**Background**

Hemp growers cut whole stems and then strip the buds by hand, which is slow and leaves hands covered in resin. They need a powered stem bucker on a wheeled stand. One person offers it a cut stem, it pulls the stem through a close opening, the buds stay in front and the bare stalk leaves behind. It works in drying barns and packing sheds, eight hours a day through the harvest.

**Goals**

- Take stems 4 to 17 mm thick at the cut end, each through a close-fitting opening, with no change of parts.
- Pull at an adjustable speed, up to at least 0.65 m/s.
- Pull with 500 N all day, and 1.5 kN for 3 s at low speed on thick, knotty stems.
- Drop buds into a bin 500 mm wide, 400 deep and 600 high, standing under the front.
- Release a stuck stem without opening a guard.
- Open for cleaning with one hand key. Parts worn by the stems are changed on site.

**Constraints**

- Feed height 1.0 to 1.25 m; floor space 1.2 x 1.1 m; mass 100 kg at most.
- A 12 kg crate of stems rides at the operator's side.
- It must not tip on a 10 degree slope, or when pushed with 150 N at feed height with the brakes on.
- Supply: a 120 V, 15 A wall socket. Electrical parts to IP54.
- Sap, resin, plant dust and alcohol wipes.
- Reach distances to ISO 13857; an emergency stop within reach from front and back.
- 300 machines a year, at a works cost of US$2,800 or less.
- The maker builds farm and food machinery. It has machining, sheet metal, welding and assembly shops, and regular suppliers for castings, forgings, plastics, rubber, gears, springs, heat treatment, coatings, wiring and standard parts.

---

**What a stem asks for**

The steady case is 500 N at up to 0.65 m/s, or 325 W. The peak is 1.5 kN for 3 s. I size the load path for 1,780 N, close to what the chosen drive can give at a stall.

**Two driven rollers**

Rubber rollers grip a stem of any shape and need no timing. With one driven roller and an idler, all the pull comes from one contact. At the highest nip force, 4,114 N, 1,780 N then needs a friction of 0.43, too much to expect of wet bark. Two driven rollers halve that to 0.22, a little more once the gear teeth push them apart.

The rollers are 130 mm across and 124 wide: 24 mm of 70 Shore neoprene on keyed aluminium cores. Each cover has 21 cross grooves, 3 mm deep and 6 wide, to catch the end of a thick stem; they are too narrow for a finger. A 15:1 gearbox on a 1,690 rpm motor turns them at 113 rpm, which gives 0.77 m/s. Rollers of 100 mm would give only 0.59.

**Making room for 17 mm**

At rest the shafts stand 128 mm apart, so the rollers press 2 mm into each other and hold thin stems. On fixed centres a 17 mm stem that doesn't crush would sink 9.5 mm into each cover. I let the upper roller lift 7 mm, which cuts this to 6 mm.

Each end of the upper shaft runs in a slide block under a 187 N/mm die spring. Compressed 4 mm at rest and 11 mm at the stop, the pair gives 1.5 kN and 4.1 kN. Horns on the blocks meet the slot caps at 7 mm, whatever the preload.

The rollers must stay geared 1:1 while their centres move. A second gearmotor would work against the cost aim, so I use a pair of spur gears with long teeth: module 8, 16 teeth, 150 mm over the tips. At full lift the contact ratio is 1.2. Ordinary teeth, 144 mm over the tips, would fall to 0.8 and lose drive between teeth.

**Five holes and a finger**

An adjustable iris would clog with resin and need setting for each stem. Five fixed stainless tubes, from 4.76 to 19.05 mm, need only a choice. Above 4.76 mm, a stem in the smallest hole that takes it fills at least two thirds of the bore.

ISO 13857 asks for 120 mm behind a 19 mm hole. The largest tube's mouth is 158 mm ahead of the nip, and the rollers close to 19 mm apart 35 mm before it. That leaves 123 mm.

The two outer tubes run on behind their plate. A 10 mm stem in the 12.7 mm tube, 46 mm off centre, can then wander about 7.5 mm by the nip and stays on the roller. In a tube ending flush with the plate it would wander 17 mm and run off the end.

**Closing the pull inside the head**

The stem pushes the die plate back, through tray and front plate, onto the front edges of two 16 mm side plates. The rollers push the same side plates forward. The loop closes there, and the stand feels none of it.

The forward push also seats the lower bearing blocks in the closed ends of their slots. The slots can therefore open to the rear, and the lower roller draws out that way.

The head's frame plates are aluminium 6061. Base, sides, end and front weigh about 11 kg; in steel they would weigh 32 kg and take the machine past 100 kg.

**Power from a wall socket**

An inverter turns 120 V single-phase into three-phase for a 0.55 kW motor, with its input limited to 12 A. It gives the speed dial, and a reverse at a creep that runs only while the switch is held. The right-angle gearmotor hangs on the lower shaft, so there is no coupling or chain to align. It is rated 42 N·m, or 42 / 0.065 = 646 N at the rollers, and 120 N·m at peak.

The shafts are stainless 303, 25 mm at the bearings. At the drive keyway, where about 21 mm of sound diameter is left, 116 N·m gives 64 MPa in shear.

**Buds forward, stalks back**

The head leans back 10 degrees, so stalks leave downward. The chute floor stands at 50 degrees to the head and so falls at 60. Its tongue lies 2 mm off the lower roller and strips what clings. The hood has a tongue for the upper one.

The tray is 2 mm stainless with a 48 mm rim. Its cut lower corners lead buds to a spout. The lean has a price: the bottom rim climbs 10 degrees towards the front, so buds bank up before they go over. If sticky ones stay, the rim must fall forward; to be tested.

**A stand round a bin**

A four-legged table needs bracing where the bin goes in. I use two side rails, one cross member and one column, all in steel tube with 3 mm walls. The front stays open, with 557 mm between the castors even when they turn inward. An arm on the column carries the crate shelf.

**Processes for 300 a year**

This volume doesn't repay casting patterns or press tools. Tubes are sawn, MIG welded and powder coated. Sheet parts are laser cut and folded with one bend radius. Mounting, base and end plates share a 12 mm thickness. Side plates and blocks are milled and hard anodised, since the upper blocks slide. Shafts are turned and their bearing seats ground. No stock hob cuts the long teeth, so these are milled. The rubber is vulcanised on the cores, and its grooves are then ground in.

Gearmotor, inverter, emergency stop, bearings, springs, castors, keys and fasteners are bought.

**Order of assembly**

1. Weld and coat the stand; fit castors and shelf.
2. Screw side plates, base plate and empty bearing blocks together on a ground bar, and ream the eight dowel holes through both pieces.
3. Build each roller with its blocks and bearings.
4. Bolt the frame to the stand. Slide the lower roller in from behind, then bolt and dowel it. Lower the upper one in, and add springs and caps.
5. Fit gears, gearmotor, end plate, inverter, cover, chute and guard.
6. Fit front plate, tray and dies.

**Against the brief**

- Stems 4 to 17 mm: the openings are met. The nip itself opens only 5 mm, so thick stalks may need a push to bite; to be tested. On smooth covers wet ones surely would: a 17 mm end meets the covers 31 degrees from the nip, which takes a friction of 0.6. The cross grooves are there to help it in, and want more cleaning; whether they bite on a wet 17 mm end is to be tested; if not, larger rollers are needed.
- Speed: met, 0.77 m/s, adjustable.
- 500 N all day: met by the drive at full speed, 646 N. Grip isn't shown: it takes a friction of 0.17, more on thin stems, and needs a trial. At low speed the motor's own fan cools it less; to be tested.
- 1.5 kN for 3 s: the drive can give it. Grip on wet bark is to be tested, and thin stems will slip well below it.
- Bin: room met, 557 mm between the castors and the spout about 0.9 m up.
- Stuck stem: held reverse, to be tested.
- Cleaning: four screws and a 5 mm key take the chute off and open both rollers. The die plate's screws take a 6 mm key, so one key is missed until the chute gets cap screws too.
- Wear parts on site: the lower roller comes out at the back, but only once guard, chute, cover, end plate, gearmotor, gear, bolts and dowels are off; time to be tested. Its reamed-in blocks must move to the new roller, so bearings are pulled and pressed; how, on site, has to be worked out.
- Feed height: met, 1.13 m.
- Floor space: met, 1.04 x 0.97 m with the castors turned outward.
- Mass: met by estimate, 82.6 kg.
- Crate: met for strength; 12 kg is 118 N, and 150 N puts only 7 MPa in the arm. The flat shelf needs a rim to hold the crate on a slope.
- Tipping: met. With all the mass at nip height, 1.11 m, and 100 mm off centre, it tips at 12 degrees, or at a push of about 170 N. A full crate, 87 mm outside the wheels, lowers this to just over 10 degrees and about 160 N. The drawn parts put the centre under 50 mm off, which gives about 200 N.
- Supply and IP54: met by the ratings of motor, inverter, emergency stop and mains plug, but the plug's holds only in a matching socket. A plain plug has no IP rating, so this one is sealed; in a plain wall socket it isn't tight, and IP54 is missed there. The buyer must be asked for a matching socket; this stays open.
- Sap, dust and alcohol: stainless and anodising suit them, and neoprene stands alcohol; how long it lasts in resin, whose terpenes can swell it, is to be tested, and whether paint and plastic cases stand the wipes must be asked of their suppliers.
- ISO 13857: met at the infeed, missed at the back. The open outlet is far shorter than the 850 mm asked for an arm, because a narrow one would lodge stalks. The hood must grow until no arm reaches the rollers; straight back it would overrun the floor space, so its shape has to be worked out and tested. The drain slot is 8 mm high and about 60 mm from the lower roller, where 20 mm is asked; a slot 20 mm high would be about 50 mm away, where 120 mm is asked. Chaff will clog the lower slot sooner. The rollers run outward at the outlet, and the held creep limits reverse. The model that follows has neither the larger hood nor the interlocks; both hold up its release.
- Emergency stop: met, on the roof behind the tray, 0.62 m in from the front wheels and 0.35 m from the rear. The larger hood must keep that reach.
- Cost: not costed; it must be before release. One motor, the gear pair, shared plate and tool-free sheet work serve it.

Other trade-offs: the die plate needs a key to remove but has no interlock. It and the chute, which comes off for cleaning, must each get an interlock switch in the emergency stop's circuit. Where the switches sit clear of sap, how their cables run and how they are wired in has to be worked out. Side plates, base and bearing blocks are reamed as a set, so a spare must be reamed in. The long teeth have tips only about 1.3 mm wide.

design.py (build123d, millimetres) builds the pieces and their assembly, and ends with product, the parts list, where each made piece names the folder of its shop programs. Its other words: bodies: what moves as one, the first standing still; joins: how the copies of a body hold; joints: a tree, each at 0 in the pose drawn; flexible: thin and springy; stops: copies that meet at the end of a range; couples: gears, screws, belts and cables; springs: their two ends; cables: drawn only; order: each copy with the way it comes from, and how far; show: about six seconds of the product at work; comes_out: pulls right out; slack: loose by nature, but captive; prop: only held or worked on; carries: the load of its use; yearly: how many are made in a year; spec: the ratings, loads, sizes and flows of such a product; tolerances: datums, sizes and fits that matter, by piece. Part 1 of 2:

FILE: design.py
"""Stem bucker: two driven rubber rollers pull stems through a die plate, on a wheeled stand."""
from math import acos, cos, degrees, radians, sin, tan

from build123d import *


# Stand
WALL, TUBE_R = 3, 6
STAND_W, RAIL, RAIL_L, RAIL_HOLE = 830, 75, 834, 13
CROSS_W, CROSS_H, COLUMN = 150, 50, 100
ARM, ARM_L, ARM_Z = 50, 510, 808
VENT = 8  # lets the closed tubes breathe in welding and curing
SHELF_W, SHELF_L, SHELF_T, SHELF_R, SHELF_X = 256, 390, 3, 10, 428
SHELF_SCREWS = [(x, y) for x in (-90, 90) for y in (-12, 12)]
INSERT_HOLE, INSERT_HEAD, INSERT_L, INSERT_THREAD = 6, 7, 8.7, 4.5  # M4 rivet nuts under the shelf
PLUG_HEAD, PLUG_DEEP = 5, 17
CASTOR_Y, CASTOR_H, WHEEL_D, WHEEL_W, HUB_D, TRAIL, FORK_W, FORK_T, AXLE = 385, 164, 125, 32, 100, 36, 48, 2.5, 8
SWIVELS = (80, 87, 86, 86)
CASTOR_HOLE, CASTOR_WASHER = 13, 2.5  # the M12 stem has its nut inside the rail
RAIL_X, RAIL_Z = (STAND_W - RAIL) / 2, CASTOR_H + RAIL / 2
CROSS_L, DECK_Z = STAND_W - 2 * RAIL, RAIL_Z + RAIL / 2

# Head: measured from the middle of the column's slanted top
HEAD_Z, TILT, PLATE = 922, 10, 12
MOUNT_LEFT, MOUNT_RIGHT, MOUNT_END, MOUNT_Y, MOUNT_STEP = -148, 85, 208, 71, -20
STAND_BOLTS = [(181, -50), (75, 56), (-130, 40), (-130, -50)]
FRONT_Y, BASE_RIGHT, BASE_BACK, TAIL_X, TAIL_Y, BASE_TOP = -125, 203, 92, 58, 227, 2 * PLATE
BENCH_HOLE = (184, 212)
CLIP_XS, CLIP_REACH, CLIP_W, CLIP_BAND = (-93, -55, 20), 12, 10, 1.2  # cable clips on the base's back edge
EARTH_X = -135  # earth stud in a bare thread of the base; the stand's bolts sit on masked spots
NIP_X, NIP_Z = -16, 189

# Tray and die
SHEET, BEND_R, SEAM = 2, 2, 0.3
TRAY_W, TRAY_H, TRAY_CORNER, TRAY_DROP, RIM = 364, 360, 87, 9, 48
SPOUT_W, SPOUT_L, SPOUT_ANGLE, WING = 194, 62, 45, 27
SCREW_X, SCREW_PITCH = 73.5, 157
DIE_W, DIE_H, DIE_T, DIE_R, SPIGOT_PLAY = 160, 92, 5, 4, 0.03
WINDOW = (114, 36)
DIES = {  # inch size: place, bore, spigot, its length, outside, height
    "3-16": (-44, 4.76, 8, 15, 9.5, 11), "1-4": (-23.5, 6.35, 9.5, DIE_T, 11, 11), "3-4": (0, 19.05, 22, DIE_T, 23.5, 18),
    "3-8": (27, 9.53, 12.5, DIE_T, 14, 11), "1-2": (46, 12.7, 16, 30, 17.5, 18)}

# Roller frame
FRONT_T, SIDE_T, CAP_Z = 6, 16, 329
NIP_DEEP, NIP_BACK = 127, 78  # a finger in the 3/4 die is over 120 from the pinch (ISO 13857)
FOOT_YS, END_YS, REAR_ZS, CAP_L, CAP_PITCH = (-90, 45), (-85, 50), (56, 298), 104, 82
BEARING_D, BEARING_BORE, BEARING_W, BEARING_LIP = 52, 25, 15, 44  # 6205-2RS, tight on the shaft and a slip fit in the block
BLOCK, BLOCK_T, BLOCK_LIP, BLOCK_R, SLOT_R, SLIDE_PLAY, LIFT = 64, 25, 4.5, 8, 7, 0.3, 7
NOTCH, BLOCK_EAR, EAR_PITCH, SEAT_PLAY, SEAT_LEAD, ROCK_PLAY, END_FLOAT = 40, 20, 84, 0.03, 1, 0.8, 0.1
DOWEL_D, DOWEL_L = 6, 24  # ISO 8735, tapped M4 so that they can be drawn when the lower roller comes out
DOWEL_HOLE, DOWEL_DEEP = 5.98, 16  # reamed under size, so that the aluminium grips every pin
DOWEL_STEP, DOWEL_YS = 18, (-65, 65)  # two in each bearing block and two under each side plate keep the lower bearings in line
SPRING_D, SPRING_BORE, SPRING_L = 25, 12.5, 40  # ISO 10243, free length 44: the pair gives 1.5 kN at rest and 4.1 kN at the stop
GUIDE_D, GUIDE_L, GUIDE_HEAD, GUIDE_DIMPLE, DIMPLE_D = 12, 24, 3, 1.5, 10.5

# Rollers and gears
ROLLER_D, ROLLER_L, ROLLER_R, CORE_D, RECESS_D, RECESS = 130, 124, 2, 82, 60, 27
GROOVES, GROOVE_R = 21, 3  # an odd number, so that with both keyways down a groove meets a land on the other roller
SEAT_D, SLIP, GRIP = 30, 0.03, 0.01
CORE_CLIP, END_CLIP = (28.6, 1.6, 1.5), (23.9, 1.3, 1.2)  # DIN 471, 30 and 25: groove, its width, and the ring's thickness
KEY_W, KEY_H, KEY_SINK, KEY_RISE, LONG_KEY, SHORT_KEY = 8, 7, 4, 3.3, 50, 28  # DIN 6885 A
MODULE, TEETH, PRESSURE, BACKLASH, TIP_D, ROOT_D, FLANK_ROLL = 8, 16, 17.5, 0.7, 150, 101, 2.5
GEAR_W, GEAR_HUB_D, GEAR_L = 20, 44, 32
GEAR_HOLES = [(x, y) for x in (-25, 25) for y in (-25, 25)]  # for the milling fixture and a puller
GEAR_END, IDLE_END, DRIVE_END = -124, 90, 200  # along the shafts

# Guards
COVER_W, COVER_TOP, COVER_EAVE, COVER_SLOPE, LEFT_HEM, RIGHT_HEM = 292, 344, 317, 28, 320, 232
ADJUST_HOLE, WALL_SCREW_Z = 22, 329
CHUTE_W, CHUTE_L, CHUTE_TOP, FLOOR_L, FLOOR_SLOPE = 139, 200, 248, 120, 50
FLANGE_T, FLANGE_TOP, DRAIN_H, SCRAPER_GAP = 3, 314, 8, 2  # a higher drain would let a finger reach the roller (ISO 13857)
SCREW_LAND = 12.5  # sheet left round the centre of each chute screw
GUARD_X, GUARD_L, GUARD_LOW, GUARD_HIGH, GUARD_TAB = 221, 146, 33, 295, 314
GUARD_SCREWS, LOW_SCREW_Z, HIGH_SCREW_Z = (-100, 0), 18, 306

# Bought drive and inverter
MOTOR_X, MOTOR_RISE, MOTOR_D, MOTOR_FRONT, MOTOR_BACK, COWL_L = 140, 33, 139, 88, 262, 45
GEARBOX_W, GEARBOX_D, QUILL_D, QUILL_L, COLLAR_D, COLLAR_L = 80, 100, 40, 94, 52, 16
TORQUE_ARM, BUSH_D, BUSH_L, SLEEVE_D, SLEEVE_L = 100, 30, 30, 18, 35
TERMINAL, TERMINAL_Y, TERMINAL_OUT = 108, 171, 107
INVERTER_H, INVERTER_W, INVERTER_DEEP, INVERTER_Y, INVERTER_Z, SINK_DEEP, EAR = 214, 144, 162, -47, 152, 46, 5
INVERTER_SCREWS = [(y, z) for y in (-50, 50) for z in (-116, 116)]
GLAND_OUT, GLAND_YS, GLAND_H, CORD = 90, (-50, -2), 25, 9.6
STOP_X, STOP_Y, STOP_SCREWS = -66, 58, (-18, 18)  # emergency stop on the roof, in reach from front and back
STOP_BOX, STOP_H, STOP_RISE, STOP_TRAVEL = 68, 53, 39, 5
EARTH_WIRE, LUG_T, LUG_NECK, LUG_L, LUG_RISE = 3.2, 0.8, 7.3, 17.8, 2
STEM_D, STEM_L, PEAK_PULL = 8, 430, 1780  # the work; the peak is for 3 s at the lowest speed

CENTRES = MODULE * TEETH  # 2 less than the rollers' diameter, so that they press on each other at rest
ROLL_Y = FRONT_Y + FRONT_T + NIP_DEEP
BACK_Y, FRAME_L = ROLL_Y + NIP_BACK, NIP_DEEP + NIP_BACK
LOWER_Z, UPPER_Z = NIP_Z - CENTRES / 2, NIP_Z + CENTRES / 2
SIDE_IN, SIDE_OUT = SCREW_X - SIDE_T / 2, SCREW_X + SIDE_T / 2
SPRING_X, SPRING_Z = SIDE_IN + SPRING_D / 2, UPPER_Z + BLOCK / 2
HORN, TAIL, CORE_END = CAP_Z - SPRING_Z - LIFT, NIP_BACK - BLOCK / 2 - 1, ROLLER_L / 2 - RECESS
SHOULDERS = LOWER_SHOULDER, UPPER_SHOULDER = SIDE_IN + BLOCK_LIP + END_FLOAT, SIDE_IN + BLOCK_LIP + ROCK_PLAY
GEAR_FACE, DRIVE_KEY = BEARING_W + END_CLIP[1], MOTOR_X - NIP_X  # from a shoulder, and from the middle
WALL_X = NIP_X - COVER_W / 2 + SHEET  # outer face of the end plate
WALL_TOP, GEARBOX_TOP = COVER_TOP - 6, LOWER_Z + MOTOR_RISE + GEARBOX_D / 2
EAVE_RUN = (COVER_TOP - COVER_EAVE) / tan(radians(COVER_SLOPE))
SCRAPER_R, CHUTE_BACK = ROLLER_D / 2 + SCRAPER_GAP, NIP_BACK + SHEET + FLANGE_T  # from the rollers' axes
FLOOR_TONGUE = (CHUTE_BACK - SCRAPER_R * sin(radians(FLOOR_SLOPE))) / cos(radians(FLOOR_SLOPE))
SILL = LOWER_Z + SCRAPER_R * cos(radians(FLOOR_SLOPE)) - FLOOR_TONGUE * sin(radians(FLOOR_SLOPE))
FOLD = BEND_R + SHEET  # a square bend takes this off each leg
TRAY_SCREWS = [(x, y - TRAY_DROP) for x in (-SCREW_X, SCREW_X) for y in (-SCREW_PITCH / 2, SCREW_PITCH / 2)]
DIE_SCREWS = [(-SCREW_X, 0), (SCREW_X, 0)]
REAR_SCREWS = [(x, z - NIP_Z) for x in (-SCREW_X, SCREW_X) for z in REAR_ZS]
SIDE_FEET = [(NIP_X + x, y) for x in (-SCREW_X, SCREW_X) for y in FOOT_YS]
FOOT_DOWELS = [(NIP_X + x, y) for x in (-SCREW_X, SCREW_X) for y in DOWEL_YS]
WALL_FEET = [(WALL_X + PLATE / 2, y) for y in END_YS]
BLOCK_EARS = [(-EAR_PITCH / 2, 0), (EAR_PITCH / 2, 0)]
BLOCK_DOWELS = [(x, DOWEL_STEP) for x, _ in BLOCK_EARS]
CAP_SCREWS = [(SPRING_X - SCREW_X, y) for y in (-CAP_PITCH / 2, CAP_PITCH / 2)]
PITCH = {4: 0.7, 5: 0.8, 6: 1, 8: 1.25, 10: 1.5}
CLEAR = {4: 4.5, 5: 5.5, 6: 6.6, 8: 9}
TAP_DRILL = {4: 3.3, 5: 4.2, 6: 5, 8: 6.8, 10: 8.5}
TAP_DEPTH, DRILL_DEPTH = {4: 10, 5: 13, 6: 16, 8: 20}, {4: 13, 5: 16, 6: 19, 8: 24}
SINK = {4: 9, 6: 13.5, 8: 18}  # ISO 10642 heads
CLINCH_HOLE, WIDE_HOLE = 6.4, 6  # the wide hole gives an M5 screw room for the bends' scatter

UP, DOWN = (Align.CENTER, Align.CENTER, Align.MIN), (Align.CENTER, Align.CENTER, Align.MAX)
OUT = (Align.CENTER, Align.MIN)
FLIP, TO_RIGHT, TO_LEFT, TO_FRONT, TO_BACK = Rot(180, 0, 0), Rot(0, 90, 0), Rot(0, -90, 0), Rot(90, 0, 0), Rot(-90, 0, 0)
MOTOR_ENTRY = Pos(TERMINAL_OUT - 29, TERMINAL_Y - ROLL_Y - 30, MOTOR_RISE - TERMINAL / 2 + 3) * FLIP
COLLAR_SCREW = Pos(0, 0, -(QUILL_L + COLLAR_L) / 2) * TO_BACK
TORQUE_EYE = Pos(-GEARBOX_W / 2, -TORQUE_ARM) * TO_LEFT
EARTH_BOSS = Pos(-22, -80, -INVERTER_W / 2) * FLIP * Rot(0, 0, 90)  # on the inverter's heat sink
INVERTER_ENTRIES = [*[Pos(-GLAND_OUT, -INVERTER_H / 2, -y) * TO_FRONT for y in GLAND_YS], Pos(-70, INVERTER_H / 2, -40) * TO_BACK]
STOP_ENTRY = Pos(-STOP_BOX / 2, 0, 14) * TO_LEFT * Rot(0, 0, 30)
AXLE_AT = Pos(TRAIL, 0, WHEEL_D / 2 - CASTOR_H) * TO_FRONT


def tapped(m):
    """A blind tapped hole, down from the origin."""
    with BuildPart() as hole:
        Cylinder(m / 2, TAP_DEPTH[m], align=DOWN)
        Cylinder(TAP_DRILL[m] / 2, DRILL_DEPTH[m], align=DOWN)
    return hole.part


def edge(x, y, heading):
    """The middle of a sheet's edge; heading points off the sheet."""
    return Pos(x, y) * Rot(0, 0, heading - 90)


def bend_axis(angle):
    return FOLD if angle > 0 else -BEND_R


def bend(at, width, angle):
    """The curved strip that starts at an edge; a positive angle folds up."""
    with BuildPart() as strip:
        with BuildSketch(Plane.XZ):
            Rectangle(width, SHEET, align=OUT)
        revolve(axis=Axis((0, 0, bend_axis(angle)), (angle, 0, 0)), revolution_arc=abs(angle))
    return at * strip.part


def past(at, angle):
    """Where the flange starts after that bend."""
    return at * Pos(0, 0, bend_axis(angle)) * Rot(angle, 0, 0) * Pos(0, 0, -bend_axis(angle))


def setback(angle):
    return FOLD * tan(radians(angle / 2))


def box_tube(w, h, length):
    with BuildPart() as tube:
        with BuildSketch():
            RectangleRounded(w, h, TUBE_R)
            RectangleRounded(w - 2 * WALL, h - 2 * WALL, TUBE_R - WALL, mode=Mode.SUBTRACT)
        extrude(amount=length)
    return tube.part


def make_rail():
    with BuildPart() as rail:
        add(box_tube(RAIL, RAIL, RAIL_L))
        with Locations(*[(0, 0, RAIL_L / 2 + z) for z in (-CASTOR_Y, CASTOR_Y)]):
            Cylinder(RAIL_HOLE / 2, RAIL, rotation=(0, 90, 0), mode=Mode.SUBTRACT)
            Cylinder(CASTOR_HOLE / 2, RAIL, rotation=(90, 0, 0), align=UP, mode=Mode.SUBTRACT)
    return rail.part


def make_cross_member():
    with BuildPart() as cross:
        add(box_tube(CROSS_W, CROSS_H, CROSS_L))
        with Locations((0, 0, CROSS_L / 2)):
            Cylinder(VENT / 2, CROSS_H, rotation=(90, 0, 0), mode=Mode.SUBTRACT)
    return cross.part


def make_column():
    with BuildPart() as column:
        add(box_tube(COLUMN, COLUMN, HEAD_Z - DECK_Z + COLUMN))
        split(bisect_by=Plane(Pos(0, 0, HEAD_Z - DECK_Z) * Rot(-TILT, 0, 0)), keep=Keep.BOTTOM)
    return column.part


def arm_holes():
    return [Pos(y, ARM / 2, SHELF_X - COLUMN / 2 + x) * TO_BACK for x, y in SHELF_SCREWS]


def make_arm():
    with BuildPart() as arm:
        add(box_tube(ARM, ARM, ARM_L))
        with Locations(*arm_holes()):
            CounterSinkHole(INSERT_HOLE / 2, INSERT_HEAD / 2, 2 * WALL, counter_sink_angle=90)
    return arm.part


def make_shelf():
    with BuildPart() as shelf:
        with BuildSketch():
            RectangleRounded(SHELF_W, SHELF_L, SHELF_R)
        extrude(amount=SHELF_T)
        with Locations(*[(x, y, SHELF_T) for x, y in SHELF_SCREWS]):
            CounterSinkHole(CLEAR[4] / 2, SINK[4] / 2, counter_sink_angle=90)
    return shelf.part


def make_mounting_plate():
    with BuildPart() as plate:
        with BuildSketch() as outline:
            Polygon((MOUNT_LEFT, -MOUNT_Y), (MOUNT_END, -MOUNT_Y), (MOUNT_END, MOUNT_STEP), (MOUNT_RIGHT, MOUNT_STEP),
                    (MOUNT_RIGHT, MOUNT_Y), (MOUNT_LEFT, MOUNT_Y), align=None)
            fillet(outline.vertices(), 3)
        extrude(amount=PLATE)
        with Locations(*STAND_BOLTS):
            Hole(CLEAR[8] / 2)
    return plate.part


def base_plate_threads():
    return ([(5, Pos(BASE_RIGHT, y, LOW_SCREW_Z - PLATE) * TO_RIGHT) for y in GUARD_SCREWS]
            + [(m, Pos(x, BASE_BACK, PLATE / 2) * TO_BACK) for m, xs in ((4, CLIP_XS), (5, [EARTH_X])) for x in xs])


def make_base_plate():
    with BuildPart() as base:
        with BuildSketch() as outline:
            Polygon((WALL_X, FRONT_Y), (BASE_RIGHT, FRONT_Y), (BASE_RIGHT, TAIL_Y), (TAIL_X, TAIL_Y),
                    (TAIL_X, BASE_BACK), (WALL_X, BASE_BACK), align=None)
            fillet(outline.vertices(), 2)
        extrude(amount=PLATE)
        with Locations(*STAND_BOLTS, BENCH_HOLE):
            Hole(CLEAR[8] / 2)
        with Locations(*[Pos(p) * FLIP for p in SIDE_FEET]):
            CounterSinkHole(CLEAR[8] / 2, SINK[8] / 2, counter_sink_angle=90)
        with Locations(*[Pos(p) * FLIP for p in WALL_FEET]):
            Hole(CLEAR[6] / 2)
        with Locations(*FOOT_DOWELS):
            Hole(DOWEL_HOLE / 2)
        for m, at in base_plate_threads():
            add(at * tapped(m), mode=Mode.SUBTRACT)
    return base.part


def side_plate_outline():
    """About the lower roller's axis. That roller draws out at the back; the upper one rests on the floor of its slot."""
    with BuildSketch() as outline:
        with Locations((-NIP_DEEP, BASE_TOP - LOWER_Z)):
            Rectangle(FRAME_L, WALL_TOP - BASE_TOP, align=Align.MIN)
        with Locations((0, CAP_Z - LOWER_Z)):
            RectangleRounded(CAP_L + 2 * SLOT_R, BLOCK, SLOT_R, align=OUT, mode=Mode.SUBTRACT)
        with Locations((-BLOCK / 2, -BLOCK / 2)):
            RectangleRounded(FRAME_L, BLOCK + SLIDE_PLAY, SLOT_R, align=Align.MIN, mode=Mode.SUBTRACT)
        with Locations((0, CENTRES - BLOCK / 2)):
            RectangleRounded(BLOCK + SLIDE_PLAY, CAP_Z, SLOT_R, align=OUT, mode=Mode.SUBTRACT)
    return outline.sketch


def side_plate_threads():
    rows = sorted({NIP_Z + y for _, y in TRAY_SCREWS + DIE_SCREWS})
    middle = Pos(0, -LOWER_Z, -SIDE_T / 2)
    return ([(8, middle * Pos(-NIP_DEEP, z) * TO_LEFT) for z in rows] + [(8, middle * Pos(NIP_BACK, z) * TO_RIGHT) for z in REAR_ZS]
            + [(8, middle * Pos(y - ROLL_Y, BASE_TOP) * TO_FRONT) for y in FOOT_YS]
            + [(6, middle * Pos(y, CAP_Z) * TO_BACK) for _, y in CAP_SCREWS])


def side_plate_bolts():
    """Tapped through, for the lower block and the torque arm."""
    return [(8, Pos(0, z)) for z, _ in BLOCK_EARS] + [(10, Pos(-TORQUE_ARM, 0))]


def side_plate_dowels():
    """Place and depth: through for the lower block, blind in the foot."""
    return ([(Pos(y, z), SIDE_T + 3) for z, y in BLOCK_DOWELS]
            + [(Pos(y - ROLL_Y, BASE_TOP - LOWER_Z, -SIDE_T / 2) * TO_FRONT, DOWEL_DEEP) for y in DOWEL_YS])


def make_side_plate():
    with BuildPart() as side:
        extrude(side_plate_outline(), amount=-SIDE_T)
        for m, at in side_plate_bolts():
            with Locations(at):
                Hole(m / 2)
        for at, depth in side_plate_dowels():
            with Locations(at):
                Cylinder(DOWEL_HOLE / 2, depth, align=DOWN, mode=Mode.SUBTRACT)
        for m, at in side_plate_threads():
            add(at * tapped(m), mode=Mode.SUBTRACT)
    return side.part


def block_body(sliding):
    tail = HORN if sliding else TAIL
    with BuildSketch() as body:
        with Locations((0, tail / 2)):
            Rectangle(BLOCK, BLOCK + tail)
        fillet(body.vertices().group_by(Axis.Y)[0], BLOCK_R)
        if sliding:
            with Locations((0, BLOCK / 2)):
                RectangleRounded(NOTCH, 2 * HORN, SLOT_R, align=OUT, mode=Mode.SUBTRACT)
    return body.sketch


def block_outline(sliding):
    step = 0 if sliding else DOWEL_STEP
    with BuildSketch() as outline:
        add(block_body(sliding))
        if sliding:
            SlotCenterToCenter(EAR_PITCH, BLOCK_EAR)
        else:
            with Locations((0, step / 2)):
                RectangleRounded(EAR_PITCH + BLOCK_EAR, BLOCK_EAR + step, BLOCK_EAR / 2)
        fillet([v for v in outline.vertices() if -BLOCK_EAR < v.Y < BLOCK_EAR + step and abs(v.X) < BLOCK / 2 + 1], SLOT_R)
    return outline.sketch


def housing(sliding):
    with BuildPart() as block:
        extrude(block_body(sliding), amount=SIDE_T)
        with BuildSketch(Plane.XY.offset(SIDE_T)):
            add(block_outline(sliding))
        extrude(amount=BLOCK_T - SIDE_T)
        with Locations((0, 0, BLOCK_T)):
            CounterBoreHole(BEARING_LIP / 2, (BEARING_D + SEAT_PLAY) / 2, BLOCK_T - BLOCK_LIP)
        chamfer(block.faces().sort_by(Axis.Z)[-1].inner_wires()[0].edges(), SEAT_LEAD)
        if not sliding:
            with Locations(*BLOCK_EARS):
                Hole(CLEAR[8] / 2)
            with Locations(*BLOCK_DOWELS):
                Hole(DOWEL_HOLE / 2)
    return block.part


def make_bearing_block():
    """It is bolted and dowelled by its ears, and its tail fills the slot, which keeps chaff from the gears."""
    return housing(False)


def make_slide_block():
    """Its ears guide it and let it rock; its horns stop the lift at the cap, whatever the preload."""
    return housing(True)


def make_slot_cap():
    with BuildPart() as cap:
        Box(SPRING_D, CAP_L, PLATE, align=UP)
        Hole(10 / 2)
        with Locations(*[(x, y, PLATE) for x, y in CAP_SCREWS]):
            CounterSinkHole(CLEAR[6] / 2, SINK[6] / 2, counter_sink_angle=90)
    return cap.part

def make_spring_guide():
    """It seats the spring under the preload screw, which may go in until it is flush with its nut."""
    with BuildPart() as guide:
        Cylinder(GUIDE_D / 2, GUIDE_L, align=DOWN)
        chamfer(guide.edges().sort_by(Axis.Z)[0], 1)
        Cylinder(SPRING_D / 2, GUIDE_HEAD, align=UP)
        with Locations((0, 0, GUIDE_HEAD)):
            Cylinder(DIMPLE_D / 2, GUIDE_DIMPLE, align=DOWN, mode=Mode.SUBTRACT)
    return guide.part


def shaft_steps(end, shoulder):
    """Diameter and reach of each step, from the middle outward."""
    return [(SEAT_D - SLIP, shoulder), (BEARING_BORE + GRIP, shoulder + BEARING_W), (BEARING_BORE - SLIP, end)]


def grooves(way, shoulder):
    """Inner edge and circlip, on one half of a shaft: for the core, the bearing and, on the left, the gear."""
    return [(CORE_END, CORE_CLIP), (shoulder + BEARING_W, END_CLIP)] + (way < 0) * [(shoulder + GEAR_FACE + GEAR_L, END_CLIP)]


def keyways(shoulder, driven):
    """Middle, length and shaft diameter."""
    return [(0, LONG_KEY, SEAT_D), (-shoulder - GEAR_FACE - GEAR_L / 2, SHORT_KEY, BEARING_BORE)] + driven * [(DRIVE_KEY, LONG_KEY, BEARING_BORE)]

def shaft(end, shoulder, driven):
    with BuildPart() as bar:
        for reach, way in ((end, UP), (-GEAR_END, DOWN)):
            for d, length in shaft_steps(reach, shoulder):
                Cylinder(d / 2, length, align=way)
        ends = bar.edges().filter_by(GeomType.CIRCLE).sort_by(Axis.Z)
        chamfer([ends[0], ends[-1]], 1)
        for s in (-1, 1):
            for z, (d, width, _) in grooves(s, shoulder):
                with BuildSketch(Plane.XY.offset(s * z)):
                    Circle(SEAT_D)
                    Circle(d / 2, mode=Mode.SUBTRACT)
                extrude(amount=s * width, mode=Mode.SUBTRACT)
        for z, length, d in keyways(shoulder, driven):
            with BuildSketch(Plane.YZ.offset(d / 2 - KEY_SINK)):
                with Locations((0, z)):
                    SlotOverall(length, KEY_W, rotation=90)
            extrude(amount=KEY_H, mode=Mode.SUBTRACT)
    return bar.part


def make_lower_shaft():
    return shaft(DRIVE_END, LOWER_SHOULDER, True)


def make_upper_shaft():
    return shaft(IDLE_END, UPPER_SHOULDER, False)


def keyed_bore(d):
    with BuildSketch() as bore:
        Circle(d / 2)
        Rectangle(d / 2 + KEY_RISE, KEY_W, align=(Align.MIN, Align.CENTER))
    return bore.sketch


def make_roller_core():
    with BuildPart() as core:
        Cylinder(CORE_D / 2, ROLLER_L)
        with Locations(Pos(0, 0, CORE_END), FLIP * Pos(0, 0, CORE_END)):
            Cylinder(RECESS_D / 2, RECESS, align=UP, mode=Mode.SUBTRACT)
        extrude(keyed_bore(SEAT_D), amount=CORE_END, both=True, mode=Mode.SUBTRACT)
    return core.part


def make_roller_cover():
    """Neoprene, 70 Shore A. It wraps the stem: a 19 mm stalk sinks a third of the way into each cover, and the lift takes the rest."""
    with BuildPart() as cover:
        Cylinder(ROLLER_D / 2, ROLLER_L)
        fillet(cover.edges().filter_by(GeomType.CIRCLE), ROLLER_R)
        Hole(CORE_D / 2)
        with PolarLocations(ROLLER_D / 2, GROOVES):  # half-round cross grooves, which catch the end of a thick stem
            Cylinder(GROOVE_R, ROLLER_L + 2, mode=Mode.SUBTRACT)
    return cover.part


def tooth_gap():
    """On the x axis: involute flanks as three arcs each, and a round root that lets the mate's long tips pass."""
    pitch_r = CENTRES / 2
    base_r = pitch_r * cos(radians(PRESSURE))
    start = 90 / TEETH + degrees(BACKLASH / 2 / pitch_r - tan(radians(PRESSURE))) + PRESSURE
    last = degrees(tan(acos(base_r / (TIP_D / 2 + 0.5))))
    rolls = [FLANK_ROLL + (last - FLANK_ROLL) * k / 6 for k in range(7)]
    flank = [Vector(base_r, -base_r * radians(roll)).rotate(Axis.Z, start + roll) for roll in rolls]
    with BuildSketch() as gap:
        with BuildLine():
            for k in (0, 2, 4):
                ThreePointArc(*flank[k:k + 3])
            run_out = Line(flank[-1], flank[-1] + (16, 8))
            mirror(about=Plane.XZ)
            Line(run_out @ 1, ((run_out @ 1).X, -(run_out @ 1).Y))
            ThreePointArc(flank[0], (ROOT_D / 2, 0), (flank[0].X, -flank[0].Y))
        make_face()
    return gap.sketch


def make_gear():
    """Long teeth: the contact ratio is 1.4 at rest, 1.2 at full lift, and 1.1 when the geared end lifts alone."""
    with BuildPart() as gear:
        with BuildSketch(Plane.XY.offset(GEAR_L)):
            Circle(TIP_D / 2)
            with PolarLocations(0, TEETH, 90 / TEETH):  # a quarter pitch off the keyway, so that two alike mesh
                add(tooth_gap(), mode=Mode.SUBTRACT)
        extrude(amount=-GEAR_W)
        Cylinder(GEAR_HUB_D / 2, GEAR_L - GEAR_W, align=UP)
        extrude(keyed_bore(BEARING_BORE), amount=GEAR_L, mode=Mode.SUBTRACT)
        with Locations(*GEAR_HOLES):
            Hole(CLEAR[6] / 2)
    return gear.part


def gable(low, inset=0):
    """The head's outline from the front, about the nip."""
    half, top = COVER_W / 2, COVER_TOP - inset
    return [(x, z - NIP_Z) for x, z in ((half, low), (half, COVER_EAVE - inset), (half - EAVE_RUN, top), (-half, top), (-half, low))]


def make_front_plate():
    with BuildPart() as plate:
        with BuildSketch() as outline:
            Polygon(*gable(BASE_TOP), align=None)
            fillet(outline.vertices(), FOLD)
            RectangleRounded(*WINDOW, 6, mode=Mode.SUBTRACT)
        extrude(amount=-FRONT_T)
        with Locations(*TRAY_SCREWS, *DIE_SCREWS):
            Hole(CLEAR[8] / 2)
    return plate.part


def end_plate_threads():
    return [(INVERTER_Y + y, INVERTER_Z + z) for y, z in INVERTER_SCREWS] + [(y, WALL_SCREW_Z) for y in GUARD_SCREWS]


def make_end_plate():
    with BuildPart() as plate:
        with BuildSketch():
            with Locations((FRONT_Y + FRONT_T, BASE_TOP)):
                Rectangle(FRAME_L, WALL_TOP - BASE_TOP, align=Align.MIN)
        extrude(amount=PLATE)
        with Locations(*end_plate_threads()):
            Hole(5 / 2)
        with Locations(*[Pos(y, BASE_TOP, PLATE / 2) * TO_FRONT for y in END_YS]):
            add(tapped(6), mode=Mode.SUBTRACT)
    return plate.part


def make_tray():
    """One blank; the rim's corners are closed by TIG before passivating, and drawn as open seams."""
    x, y, cut = TRAY_W / 2 - FOLD, TRAY_H / 2 - FOLD, TRAY_CORNER - FOLD + setback(45)
    corners = [Vector(p) for p in ((cut - x, -y), (x - cut, -y), (x, cut - y), (x, y - cut), (x - cut, y), (cut - x, y), (-x, y - cut), (-x, cut - y))]
    with BuildPart() as tray:
        with BuildSketch():
            Polygon(*corners, align=None)
        extrude(amount=SHEET)
        for k, (a, b) in enumerate(zip(corners, corners[1:] + corners[:1])):
            at, length = edge((a.X + b.X) / 2, (a.Y + b.Y) / 2, 45 * k - 90), (b - a).length
            add(bend(at, length - SHEET, 90))
            with BuildSketch(Plane(past(at, 90))):
                Rectangle(length - SHEET, RIM - FOLD, align=OUT)
                with Locations((0, SHEET)):
                    Rectangle(length + 2 * BEND_R * tan(radians(22.5)) - SEAM, RIM - FOLD - SHEET, align=OUT)
            extrude(amount=SHEET)
        lip = past(edge(0, -y, -90), 90) * Pos(0, RIM - FOLD)
        add(bend(lip, SPOUT_W - 2 * FOLD, -SPOUT_ANGLE))
        spout = past(lip, -SPOUT_ANGLE)
        with BuildSketch(Plane(spout)):
            Rectangle(SPOUT_W - 2 * FOLD, SPOUT_L, align=OUT)
        extrude(amount=SHEET)
        for s in (-1, 1):
            at = spout * edge(s * (SPOUT_W / 2 - FOLD), (SPOUT_L + SHEET) / 2, 90 - s * 90)
            add(bend(at, SPOUT_L - SHEET, 90))
            with BuildSketch(Plane(past(at, 90))):
                Rectangle(SPOUT_L - SHEET, WING - FOLD, align=OUT)
            extrude(amount=SHEET)
        with BuildSketch(Pos(0, TRAY_DROP)):
            RectangleRounded(*WINDOW, 6)
            with Locations(*TRAY_SCREWS, *DIE_SCREWS):
                Circle(CLEAR[8] / 2)
        extrude(amount=SHEET, mode=Mode.SUBTRACT)
    return tray.part


def make_die_plate():
    """Its two screws lie in open notches."""
    with BuildPart() as plate:
        with BuildSketch():
            RectangleRounded(DIE_W, DIE_H, DIE_R)
            with GridLocations(DIE_W, 0, 2, 1):
                SlotCenterToCenter(DIE_W - 2 * SCREW_X, CLEAR[8], mode=Mode.SUBTRACT)
        extrude(amount=DIE_T)
        for x, _, spigot, *_ in DIES.values():
            with Locations((x, 0)):
                Hole(spigot / 2)
    return plate.part


def make_die_tube(size):
    """The shoulder takes the pull; the spigot is welded at the back of the die plate. The outer two run on, to keep stems on the rollers."""
    _, bore, spigot, length, outside, height = DIES[size]
    with BuildPart() as tube:
        Cylinder(outside / 2, height, align=UP)
        chamfer(tube.edges().sort_by(Axis.Z)[-1], 0.5)
        Cylinder(spigot / 2 - SPIGOT_PLAY, length, align=DOWN)
        Hole(bore / 2)
    return tube.part


def make_side_guard():
    """A pan on its outer wall: x runs back from the front, y up, and the flanges reach in to the head."""
    deep = GUARD_X - NIP_X - COVER_W / 2
    wide, high, middle = GUARD_L - 2 * FOLD, GUARD_HIGH - GUARD_LOW - 2 * FOLD, (GUARD_HIGH + GUARD_LOW) / 2
    tab = GUARD_L - 2 * SHEET - 1
    with BuildPart() as guard:
        with BuildSketch():
            Rectangle(wide, high)
        extrude(amount=SHEET)
        for s in (-1, 1):
            at = edge(s * wide / 2, 0, 90 - s * 90)
            add(bend(at, high - SHEET, 90))
            with BuildSketch(Plane(past(at, 90))):
                Rectangle(high - SHEET, deep - FOLD - SEAM, align=OUT)
                with Locations((0, SHEET)):
                    Rectangle(high + 2 * FOLD, deep - FOLD - SHEET - SEAM, align=OUT)
                if s > 0:  # the front reaches down to the base plate
                    with Locations((middle - BASE_TOP - 1, deep - FOLD - SEAM)):
                        Rectangle(GUARD_LOW - BASE_TOP, deep - GUARD_X + BASE_RIGHT - SHEET, align=Align.MAX)
                else:  # room for the gearbox
                    with Locations((GEARBOX_TOP + 4 - middle, GUARD_X - MOTOR_X - FOLD - QUILL_L / 2 - 7)):
                        RectangleRounded(GUARD_HIGH, deep, 6, align=(Align.MAX, Align.MIN), mode=Mode.SUBTRACT)
            extrude(amount=SHEET)
        for s, reach, foot, screw in ((1, deep, GUARD_TAB - GUARD_HIGH, HIGH_SCREW_Z - GUARD_HIGH),
                                      (-1, GUARD_X - BASE_RIGHT, GUARD_LOW - PLATE, GUARD_LOW - LOW_SCREW_Z)):
            at = edge(0, s * high / 2, s * 90)
            add(bend(at, wide - SHEET, 90))
            with BuildSketch(Plane(past(at, 90))):
                Rectangle(wide - SHEET, reach - 2 * FOLD, align=OUT)
                with Locations((0, SHEET)):
                    Rectangle(tab, reach - 2 * FOLD - SHEET, align=OUT)
            extrude(amount=SHEET)
            at = past(at, 90) * Pos(0, reach - 2 * FOLD)
            add(bend(at, tab, -90))
            with BuildSketch(Plane(past(at, -90))):
                Rectangle(tab, foot - BEND_R, align=OUT)
                with Locations(*[(s * (FRONT_Y + GUARD_L / 2 - y), screw - BEND_R) for y in GUARD_SCREWS]):
                    Circle(WIDE_HOLE / 2, mode=Mode.SUBTRACT)
            extrude(amount=SHEET)
    return guard.part


def make_top_cover():
    """Roof, eaves and back in one blank, drawn upside down above the rollers' middle."""
    left, right = FOLD - COVER_W / 2, COVER_W / 2 - EAVE_RUN - setback(COVER_SLOPE)
    slope = EAVE_RUN / cos(radians(COVER_SLOPE)) - setback(COVER_SLOPE) - setback(90 - COVER_SLOPE)
    back, length, leg = BEND_R - NIP_BACK, FRAME_L - BEND_R - SEAM, COVER_EAVE - setback(90 - COVER_SLOPE) - RIGHT_HEM
    with BuildPart() as cover:
        with BuildSketch():
            with Locations((left, back)):
                Rectangle(right - left, length, align=Align.MIN)
            with GridLocations(2 * SPRING_X, 0, 2, 1):
                Circle(ADJUST_HOLE / 2, mode=Mode.SUBTRACT)
            with Locations(*[(STOP_X - NIP_X, ROLL_Y - STOP_Y + y) for y in STOP_SCREWS]):
                Circle(CLEAR[4] / 2, mode=Mode.SUBTRACT)
        extrude(amount=SHEET)
        for s, x, hole, z, folds in ((-1, left, WIDE_HOLE, WALL_SCREW_Z, [(90, COVER_TOP - FOLD - LEFT_HEM)]),
                                     (1, right, CLINCH_HOLE, HIGH_SCREW_Z, [(COVER_SLOPE, slope), (90 - COVER_SLOPE, leg)])):
            at = edge(x, back + length / 2, 90 - s * 90)
            for angle, reach in folds:
                add(bend(at, length, angle))
                with BuildSketch(Plane(past(at, angle))):
                    Rectangle(length, reach, align=OUT)
                extrude(amount=SHEET)
                at = past(at, angle) * Pos(0, reach)
            with Locations(*[Pos(s * COVER_W / 2, ROLL_Y - y, COVER_TOP - z) * TO_RIGHT for y in GUARD_SCREWS]):
                Cylinder(hole / 2, 4 * SHEET, mode=Mode.SUBTRACT)
        at, wide = edge((left + right) / 2, back, -90), right - left - 2 * SHEET
        add(bend(at, wide, 90))
        with BuildSketch(Plane(past(edge(0, back, -90), 90) * Pos(0, COVER_TOP - FOLD - NIP_Z) * Rot(0, 0, 180))):
            Polygon(*gable(BASE_TOP + 1, FOLD + SHEET), align=None)
            with Locations(((left + right) / 2, COVER_TOP - FOLD - NIP_Z)):
                Rectangle(wide, SHEET, align=(Align.CENTER, Align.MAX))
            with Locations((0, REAR_ZS[1] - NIP_Z)):  # with the chute off, both rollers and the floor lie open for cleaning
                RectangleRounded(2 * SIDE_IN + 2, COVER_TOP, 6, align=(Align.CENTER, Align.MAX), mode=Mode.SUBTRACT)
            with Locations((SIDE_OUT + 1, RIGHT_HEM - NIP_Z)):
                Rectangle(COVER_W, COVER_TOP, align=(Align.MIN, Align.MAX), mode=Mode.SUBTRACT)
            with Locations(*REAR_SCREWS):
                Circle(SCREW_LAND)
                Circle(CLEAR[8] / 2, mode=Mode.SUBTRACT)
        extrude(amount=SHEET)
    return cover.part


def chute_half(way, z, heading, length, tongue):
    """A side wall with the roof or the floor folded off it. A tongue runs on through the flange, and strips what clings to the roller."""
    lip = Vector(0, SILL) + Vector(FLOOR_L, 0).rotate(Axis.Z, -FLOOR_SLOPE)
    side = [(0, CHUTE_TOP), (0, SILL), (lip.X, lip.Y), (CHUTE_L, lip.Y + (CHUTE_L - lip.X) / tan(radians(FLOOR_SLOPE))), (CHUTE_L, CHUTE_TOP)]
    at, across = edge(0, z, heading) * Pos(length / 2, -FOLD), CHUTE_W - FOLD - SHEET
    with BuildPart() as half:
        with BuildSketch():
            Polygon(*[(way * x, y) for x, y in side], align=None)
            with Locations(at):
                Rectangle(2 * length, 2 * FOLD, align=OUT, mode=Mode.SUBTRACT)
        extrude(amount=SHEET)
        add(bend(at, length, 90))
        with BuildSketch(Plane(past(at, 90))):
            Rectangle(length, across, align=OUT)
            with Locations((-length / 2, CHUTE_W / 2 - FOLD)):
                Rectangle(tongue, 2 * (SIDE_IN - SCRAPER_GAP), align=(Align.MAX, Align.CENTER))
        extrude(amount=SHEET)
    return half.part


def make_chute():
    """The hood. Its end is open, so that stalks can't lodge; the rollers run outward here, and reverse only at a creep while a hand holds the switch."""
    return chute_half(1, CHUTE_TOP, 90, CHUTE_L, CHUTE_BACK - SCRAPER_R)


def make_chute_floor():
    """With the head's lean it falls at 60 degrees, which wet stalks slide down."""
    return chute_half(-1, SILL, FLOOR_SLOPE - 90, FLOOR_L, FLOOR_TONGUE)


def make_chute_flange():
    """The back of the roller bay, about the nip. Sap and chaff leave by the slot at its foot, where the base is lowest."""
    with BuildPart() as flange:
        with BuildSketch(Pos(0, -NIP_Z)):
            with Locations((0, BASE_TOP + 1)):
                RectangleRounded(2 * SIDE_OUT, FLANGE_TOP - BASE_TOP - 1, 3, align=OUT)
            with Locations((0, SILL)):
                RectangleRounded(CHUTE_W - 2 * SHEET, CHUTE_TOP - SILL, 2, align=OUT, mode=Mode.SUBTRACT)
            with Locations((0, BASE_TOP)):
                RectangleRounded(2 * SIDE_IN, 2 * DRAIN_H, 3, mode=Mode.SUBTRACT)
            with Locations(*[(x, y + NIP_Z) for x, y in REAR_SCREWS]):
                Circle(SCREW_LAND)
        extrude(amount=-FLANGE_T)
        with Locations(*REAR_SCREWS):
            Hole(CLEAR[8] / 2)
    return flange.part


# Bought units

def make_gearmotor():
    """Right-angle, about its hollow output; the motor runs back along y. It hangs on the shaft, and a rubber bush in its arm takes the torque."""
    front, back = MOTOR_FRONT - ROLL_Y, MOTOR_BACK - COWL_L - ROLL_Y
    with BuildPart() as unit:
        with BuildSketch(Plane.YZ):
            Circle(GEARBOX_D / 2)
            with Locations((0, MOTOR_RISE)):
                Rectangle(front, GEARBOX_D, align=(Align.MIN, Align.CENTER))
                Circle(GEARBOX_D / 2)
            Rectangle(GEARBOX_D, MOTOR_RISE, align=OUT)
        extrude(amount=GEARBOX_W / 2, both=True)
        with Locations(TO_RIGHT):  # a cap closes the output's far end
            Cylinder(QUILL_D * 0.9, QUILL_L / 2 + 3, align=UP)
        with BuildSketch(Plane.YZ.offset(-GEARBOX_W / 2)):
            Circle(QUILL_D)
            Rectangle(TORQUE_ARM, BUSH_D + 4, align=(Align.MAX, Align.CENTER))
        extrude(amount=-6)
        Cylinder(QUILL_D / 2 + 0.05, QUILL_L + 1, rotation=(0, 90, 0), mode=Mode.SUBTRACT)
        with Locations(TORQUE_EYE):
            Cylinder(BUSH_D / 2 + 4, BUSH_L, align=UP)
            Cylinder(BUSH_D / 2, BUSH_L, align=UP, mode=Mode.SUBTRACT)
        motor = Plane(Pos(0, front, MOTOR_RISE) * TO_BACK)
        with BuildSketch(motor):
            Circle(MOTOR_D / 2 - 12)
            with PolarLocations(MOTOR_D / 2 - 7.5, 36):
                Rectangle(14, 3)
        extrude(amount=back - front)
        with Locations(motor.offset(back - front - 8)):
            Cylinder(MOTOR_D / 2 - 1.1, 16, align=UP)
        box = Plane.YZ.shift_origin((0, TERMINAL_Y - ROLL_Y, MOTOR_RISE))
        for width, start, end in ((TERMINAL - 22, 40, 72), (TERMINAL - 6, 72, TERMINAL_OUT - 14), (TERMINAL, TERMINAL_OUT - 14, TERMINAL_OUT - 1)):
            with BuildSketch(box.offset(start)):
                RectangleRounded(width, width, 9)
            extrude(amount=end - start)
        fillet(unit.faces().sort_by(Axis.X)[-1].edges(), 3)
        with BuildSketch(box.offset(TERMINAL_OUT - 1)):  # raised band of the lid
            with Locations((0, -15)):
                Rectangle(TERMINAL - 6, 52)
        extrude(amount=1)
        with BuildSketch(box.offset(TERMINAL_OUT)):  # the lid's four sunk screws
            with GridLocations(TERMINAL - 15, TERMINAL - 15, 2, 2):
                Circle(8)
                RegularPolygon(4.5, 6, mode=Mode.SUBTRACT)
        extrude(amount=-7, mode=Mode.SUBTRACT)
        with Locations(MOTOR_ENTRY):
            Cylinder(20 / 2, 12, align=DOWN, mode=Mode.SUBTRACT)
    return unit.part


def make_fan_cowl():
    with BuildPart() as cowl:
        Cylinder(MOTOR_D / 2 + 0.5, COWL_L, align=UP)
        fillet(cowl.edges().sort_by(Axis.Z)[-1], 14)
        offset(amount=-1.5, openings=cowl.faces().sort_by(Axis.Z)[0])
        with BuildSketch(Plane.XY.offset(COWL_L)):
            with GridLocations(11, 11, 7, 7):
                Rectangle(8, 8)
        extrude(amount=-2, mode=Mode.SUBTRACT)
    return cowl.part


def make_gearmotor_output():
    with BuildPart() as quill:
        Cylinder(QUILL_D / 2, QUILL_L)
        with Locations((0, 0, -QUILL_L / 2)):
            Cylinder(COLLAR_D / 2, COLLAR_L, align=DOWN)
        extrude(keyed_bore(BEARING_BORE), amount=QUILL_L, both=True, mode=Mode.SUBTRACT)
        with Locations(COLLAR_SCREW):
            Cylinder(8 / 2, COLLAR_D, align=UP, mode=Mode.SUBTRACT)
    return quill.part


def inverter_body():
    """Seen from its side: the wall is x = 0, the bowed face looks to -x."""
    top = INVERTER_H / 2
    with BuildPart() as body:
        with BuildSketch():
            with BuildLine():
                Polyline((6 - INVERTER_DEEP, top - 3), (-SINK_DEEP, top), (-SINK_DEEP, -top), (11 - INVERTER_DEEP, -top))
                ThreePointArc((11 - INVERTER_DEEP, -top), (-INVERTER_DEEP, 10), (6 - INVERTER_DEEP, top - 3))
            make_face()
        extrude(amount=INVERTER_W / 2 - 1, both=True)
        fillet([e for e in body.edges() if e.center().X < 15 - INVERTER_DEEP], 4)
    return body.part

def inverter_cheeks():
    with BuildPart() as cheeks:
        with BuildSketch(Plane.XY.offset(INVERTER_W / 2), Plane.XY.offset(4 - INVERTER_W / 2)):
            with BuildLine():
                Polyline((-142, 82), (-SINK_DEEP, 104), (-SINK_DEEP, -112), (-60, -112), (-60, -85), (-126, -60))
                ThreePointArc((-126, -60), (-143, 10), (-142, 82))
            make_face()
        extrude(amount=-4)
    return cheeks.part


def inverter_lid_zone():
    with BuildPart() as zone:
        with Locations((-GLAND_OUT - 3, 9)):
            Box(INVERTER_DEEP, INVERTER_H, 2 * INVERTER_W, align=(Align.MAX, Align.MAX, Align.CENTER))
        with Locations((-GLAND_OUT - 3, 9)):
            Box(20, INVERTER_H, INVERTER_W - 12, align=(Align.MAX, Align.MAX, Align.CENTER), mode=Mode.SUBTRACT)
    return zone.part


def make_inverter_case():
    with BuildPart() as case:
        add(inverter_body())
        add([inverter_cheeks(), inverter_lid_zone()], mode=Mode.SUBTRACT)
        with Locations((-INVERTER_DEEP, 62)):  # display and keys
            Box(12, 44, 70, mode=Mode.SUBTRACT)
        with Locations(INVERTER_ENTRIES[2]):
            Cylinder(15, 3, align=DOWN)
        with Locations(*INVERTER_ENTRIES):
            Cylinder(20 / 2, 12, align=DOWN, mode=Mode.SUBTRACT)
    return case.part

def make_inverter_lid():
    """The terminal lid carries the speed dial, the isolator and the run switch, which springs back from reverse."""
    with BuildPart() as lid:
        add(inverter_body())
        add(inverter_lid_zone(), mode=Mode.INTERSECT)
        add(inverter_cheeks(), mode=Mode.SUBTRACT)
        with Locations((-145, -36, INVERTER_W / 2 - 1), (-145, -36, 1 - INVERTER_W / 2)):  # finger grips
            Box(12, 34, 3, mode=Mode.SUBTRACT)
        with Locations(*[Pos(8 - INVERTER_DEEP, y, z) * TO_LEFT for y, z in ((-22, 30), (-22, -30), (-66, 0))]):
            Cylinder(15, 14, align=UP)
            Box(6, 28, 24, align=UP)
    return lid.part


def make_inverter_frame():
    """Cast heat sink, with mounting ears and the two cheeks of the case."""
    with BuildPart() as frame:
        Box(EAR, INVERTER_H + 34, INVERTER_W - 20, align=(Align.MAX, Align.CENTER, Align.CENTER))
        with Locations(*[(0, 0, z) for z in range(-66, 67, 12)]):
            Box(SINK_DEEP, INVERTER_H, 3, align=(Align.MAX, Align.CENTER, Align.CENTER))
        with Locations((-SINK_DEEP, 0)):
            Box(4, INVERTER_H, INVERTER_W, align=(Align.MIN, Align.CENTER, Align.CENTER))
        add(inverter_cheeks())
        with Locations(EARTH_BOSS):
            Cylinder(6, 14, align=DOWN)
            Cylinder(5 / 2, 12, align=DOWN, mode=Mode.SUBTRACT)
        with Locations(*[Pos(0, z, y) * TO_RIGHT for y, z in INVERTER_SCREWS]):
            Cylinder(CLEAR[5] / 2, 2 * EAR, mode=Mode.SUBTRACT)
    return frame.part


def make_stop_box():
    """Base, lid and collar in one."""
    with BuildPart() as box:
        with BuildSketch():
            RectangleRounded(STOP_BOX, STOP_BOX, 5)
        extrude(amount=STOP_H)
        fillet(box.faces().sort_by(Axis.Z)[-1].edges(), 2)
        with Locations((0, 0, STOP_H)):
            Cylinder(29.5 / 2, 11, align=UP)
            Cylinder(18.3 / 2, 11, align=UP, mode=Mode.SUBTRACT)
        with Locations(*[(0, y) for y in STOP_SCREWS]):
            Cylinder(4 / 2, 10, align=UP, mode=Mode.SUBTRACT)
        with Locations(STOP_ENTRY):
            Cylinder(20 / 2, 12, align=DOWN, mode=Mode.SUBTRACT)
    return box.part


def make_stop_button():
    with BuildPart() as button:
        with Locations((0, 0, STOP_H + STOP_RISE)):
            Cylinder(40 / 2, 19, align=DOWN)
            fillet(button.edges().sort_by(Axis.Z)[-1], 9.5)
            Cylinder(18 / 2, STOP_RISE - STOP_TRAVEL, align=DOWN)
    return button.part


def make_gland():
    with BuildPart() as gland:
        Cylinder(20 / 2, 9, align=DOWN)
        Cylinder(11.5, GLAND_H, align=UP)
        fillet(gland.edges().sort_by(Axis.Z)[-1], 6)
        with BuildSketch(Plane.XY, Plane.XY.offset(9)):
            RegularPolygon(12, 6, major_radius=False)
        extrude(amount=7)
        Hole(CORD / 2)
    return gland.part


def make_elbow_gland():
    with BuildPart() as gland:
        Cylinder(20 / 2, 9, align=DOWN)
        with BuildSketch():
            RegularPolygon(12, 6, major_radius=False)
        extrude(amount=7)
        Cylinder(11, GLAND_H + 8, align=UP)
        fillet(gland.edges().sort_by(Axis.Z)[-1], 8)
        with BuildSketch(Plane.YZ):
            with Locations((0, GLAND_H - 5)):
                RegularPolygon(11, 6, major_radius=False)
        extrude(amount=-GLAND_H)
        with Locations(Pos(0, 0, GLAND_H - 5) * TO_LEFT):
            Cylinder(CORD / 2, GLAND_H, align=UP, mode=Mode.SUBTRACT)
        with Locations((0, 0, GLAND_H - 1)):
            Cylinder(CORD / 2, 2 * GLAND_H, align=DOWN, mode=Mode.SUBTRACT)
    return gland.part


def make_castor_stem():
    with BuildPart() as stem:
        Cylinder(25, 8, align=DOWN)
        fillet(stem.edges().sort_by(Axis.Z)[-1], 4)
        Cylinder(12 / 2, 25, align=UP)
        Cylinder(12 / 2, 13, align=DOWN)
        with Locations((0, 0, -8.4 - FORK_T)):
            Cylinder(9, 2.5, align=DOWN)
    return stem.part


def make_castor_fork():
    top, axle = -8.2, WHEEL_D / 2 - CASTOR_H
    with BuildPart() as fork:
        for inset, mode in ((0, Mode.ADD), (FORK_T, Mode.SUBTRACT)):
            with BuildSketch(Plane.XY.offset(top - inset)):
                Circle(FORK_W / 2 - inset)
                Rectangle(70, FORK_W - 2 * inset, align=(Align.MIN, Align.CENTER))
            extrude(amount=-CASTOR_H, mode=mode)
        with BuildSketch(Plane.XZ) as side:
            Polygon((-30, 0), (-30, -24), (-4, -34), (TRAIL - 11, axle - 12), (TRAIL + 13, axle - 12), (42, -42), (60, -36), (60, -12), (46, -12), (40, 0), align=None)
            fillet(side.vertices().filter_by_position(Axis.Y, -CASTOR_H, -30), 9)
        extrude(amount=FORK_W, both=True, mode=Mode.INTERSECT)
        with Locations(Pos(0, 0, -38) * TO_LEFT):  # arch over the wheel
            Cylinder(FORK_W / 2 - FORK_T - 0.5, FORK_W, align=UP, mode=Mode.SUBTRACT)
        with Locations(Pos(50, 0, -26) * TO_FRONT):  # the pedal's rivet
            Cylinder(3, FORK_W + 3)
        Hole(6.1)
        with BuildSketch(Plane.XZ):  # brake pedal, released
            Polygon((46, -27), (62, -20), (84, -20), (86, -16), (61, -16), (46, -23), align=None)
        extrude(amount=FORK_W / 2 - FORK_T, both=True)
        with Locations(AXLE_AT):
            Cylinder(AXLE / 2, FORK_W)
        with BuildSketch(Plane(AXLE_AT).offset(FORK_W / 2), Plane(AXLE_AT).offset(-FORK_W / 2 - 5)):
            RegularPolygon(7.5, 6)
        extrude(amount=5)
    return fork.part


def make_castor_hub():
    with BuildPart() as hub:
        Cylinder(HUB_D / 2, WHEEL_W)
        with Locations(Pos(0, 0, WHEEL_W / 2), FLIP * Pos(0, 0, WHEEL_W / 2)):
            Cylinder(HUB_D / 2 - 5, 4, align=DOWN, mode=Mode.SUBTRACT)
        Cylinder(HUB_D / 2 - 7, WHEEL_W + 2)  # thread guards
        Cylinder(AXLE, FORK_W - 2 * FORK_T - 0.4)
        Hole(AXLE / 2 + 0.1)
    return hub.part


def make_castor_tyre():
    with BuildPart() as tyre:
        Cylinder(WHEEL_D / 2, WHEEL_W)
        fillet(tyre.edges().filter_by(GeomType.CIRCLE), 9)
        Hole(HUB_D / 2)
    return tyre.part


def make_rivet_nut():
    """At its set length, without the fold that grips behind the wall."""
    with BuildPart() as nut:
        Cone(INSERT_HOLE / 2, INSERT_HEAD / 2, (INSERT_HEAD - INSERT_HOLE) / 2, align=DOWN)
        Cylinder(INSERT_HOLE / 2, INSERT_L, align=DOWN)
        CounterBoreHole(4 / 2, 4.7 / 2, INSERT_L - INSERT_THREAD)
    return nut.part


def make_lock_nut():
    """ISO 7040 M12."""
    with BuildPart() as nut:
        add(make_nut(12, 18, 10.8))
        Cylinder(16.9 / 2, 14.4, align=UP)
        Hole(12 / 2)
    return nut.part


def make_earth_lug():
    """Ring, barrel and sleeve of an M5 crimp terminal in one."""
    with BuildPart() as lug:
        with BuildSketch():
            Circle(9.5 / 2)
            Rectangle(LUG_NECK + 1, 3.4, align=(Align.MIN, Align.CENTER))
            Circle(5.3 / 2, mode=Mode.SUBTRACT)
        extrude(amount=LUG_T)
        with BuildSketch(Plane.YZ.offset(LUG_NECK)):
            with Locations((0, LUG_RISE)):
                Circle(4.9 / 2)
                Circle(EARTH_WIRE / 2, mode=Mode.SUBTRACT)
        extrude(amount=LUG_L - LUG_NECK)
    return lug.part


def make_tube_plug(size):
    with BuildPart() as plug:
        with BuildSketch():
            RectangleRounded(size, size, TUBE_R)
        extrude(amount=PLUG_HEAD)
        fillet(plug.faces().sort_by(Axis.Z)[-1].edges(), 2)
        with BuildSketch():
            RectangleRounded(size - 2 * WALL, size - 2 * WALL, TUBE_R - WALL)
            Rectangle(size - 4 * WALL, size - 4 * WALL, mode=Mode.SUBTRACT)
        extrude(amount=-PLUG_DEEP)
    return plug.part


def make_key(length):
    with BuildPart() as key:
        with BuildSketch():
            SlotOverall(length, KEY_W)
        extrude(amount=KEY_H)
        chamfer(key.edges().filter_by(Plane.XY), 0.3)
    return key.part


def make_dowel():
    """ISO 8735, down from its tapped end."""
    with BuildPart() as dowel:
        Cylinder(DOWEL_D / 2, DOWEL_L, align=DOWN)
        chamfer(dowel.edges().sort_by(Axis.Z)[0], 0.6)
        Cylinder(TAP_DRILL[4] / 2, 10, align=DOWN, mode=Mode.SUBTRACT)
    return dowel.part


def make_cable_clip():
    with BuildPart() as clip:
        with BuildSketch(Plane.XZ):
            Rectangle(CLIP_REACH + CLIP_W / 2, 2 * CLIP_BAND, align=Align.MIN)
            with Locations((0, CORD / 2 + CLIP_BAND)):
                Circle(CORD / 2 + CLIP_BAND)
                Circle(CORD / 2, mode=Mode.SUBTRACT)
        extrude(amount=CLIP_W / 2, both=True)
        with Locations((CLIP_REACH, 0)):
            Hole(CLEAR[4] / 2)
    return clip.part


def make_mains_plug():
    """Sealed NEMA 5-15P, about the cord's end. The lip of a matching socket grips its ribbed nose."""
    with BuildPart() as plug:
        for z, size in ((0, CORD + 3), (-20, CORD + 7), (-34, 40)):
            with BuildSketch(Plane.XY.offset(z)):
                RectangleRounded(size, size, size / 3)
        loft(ruled=True)
        with Locations((0, 0, -34)):
            Cylinder(17, 12, align=DOWN)
        with Locations((0, 0, -39)):
            Cylinder(18.5, 3, align=DOWN)
        with Locations((-6.35, 5, -46), (6.35, 5, -46)):
            Box(1.5, 6.35, 17.5, align=DOWN)
        with Locations((0, -6.9, -46)):
            Cylinder(4.75 / 2, 20.6, align=DOWN)
    return plug.part


def make_stem():
    with BuildPart() as stem:
        Cylinder(STEM_D / 2, STEM_L, align=DOWN)
    return stem.part
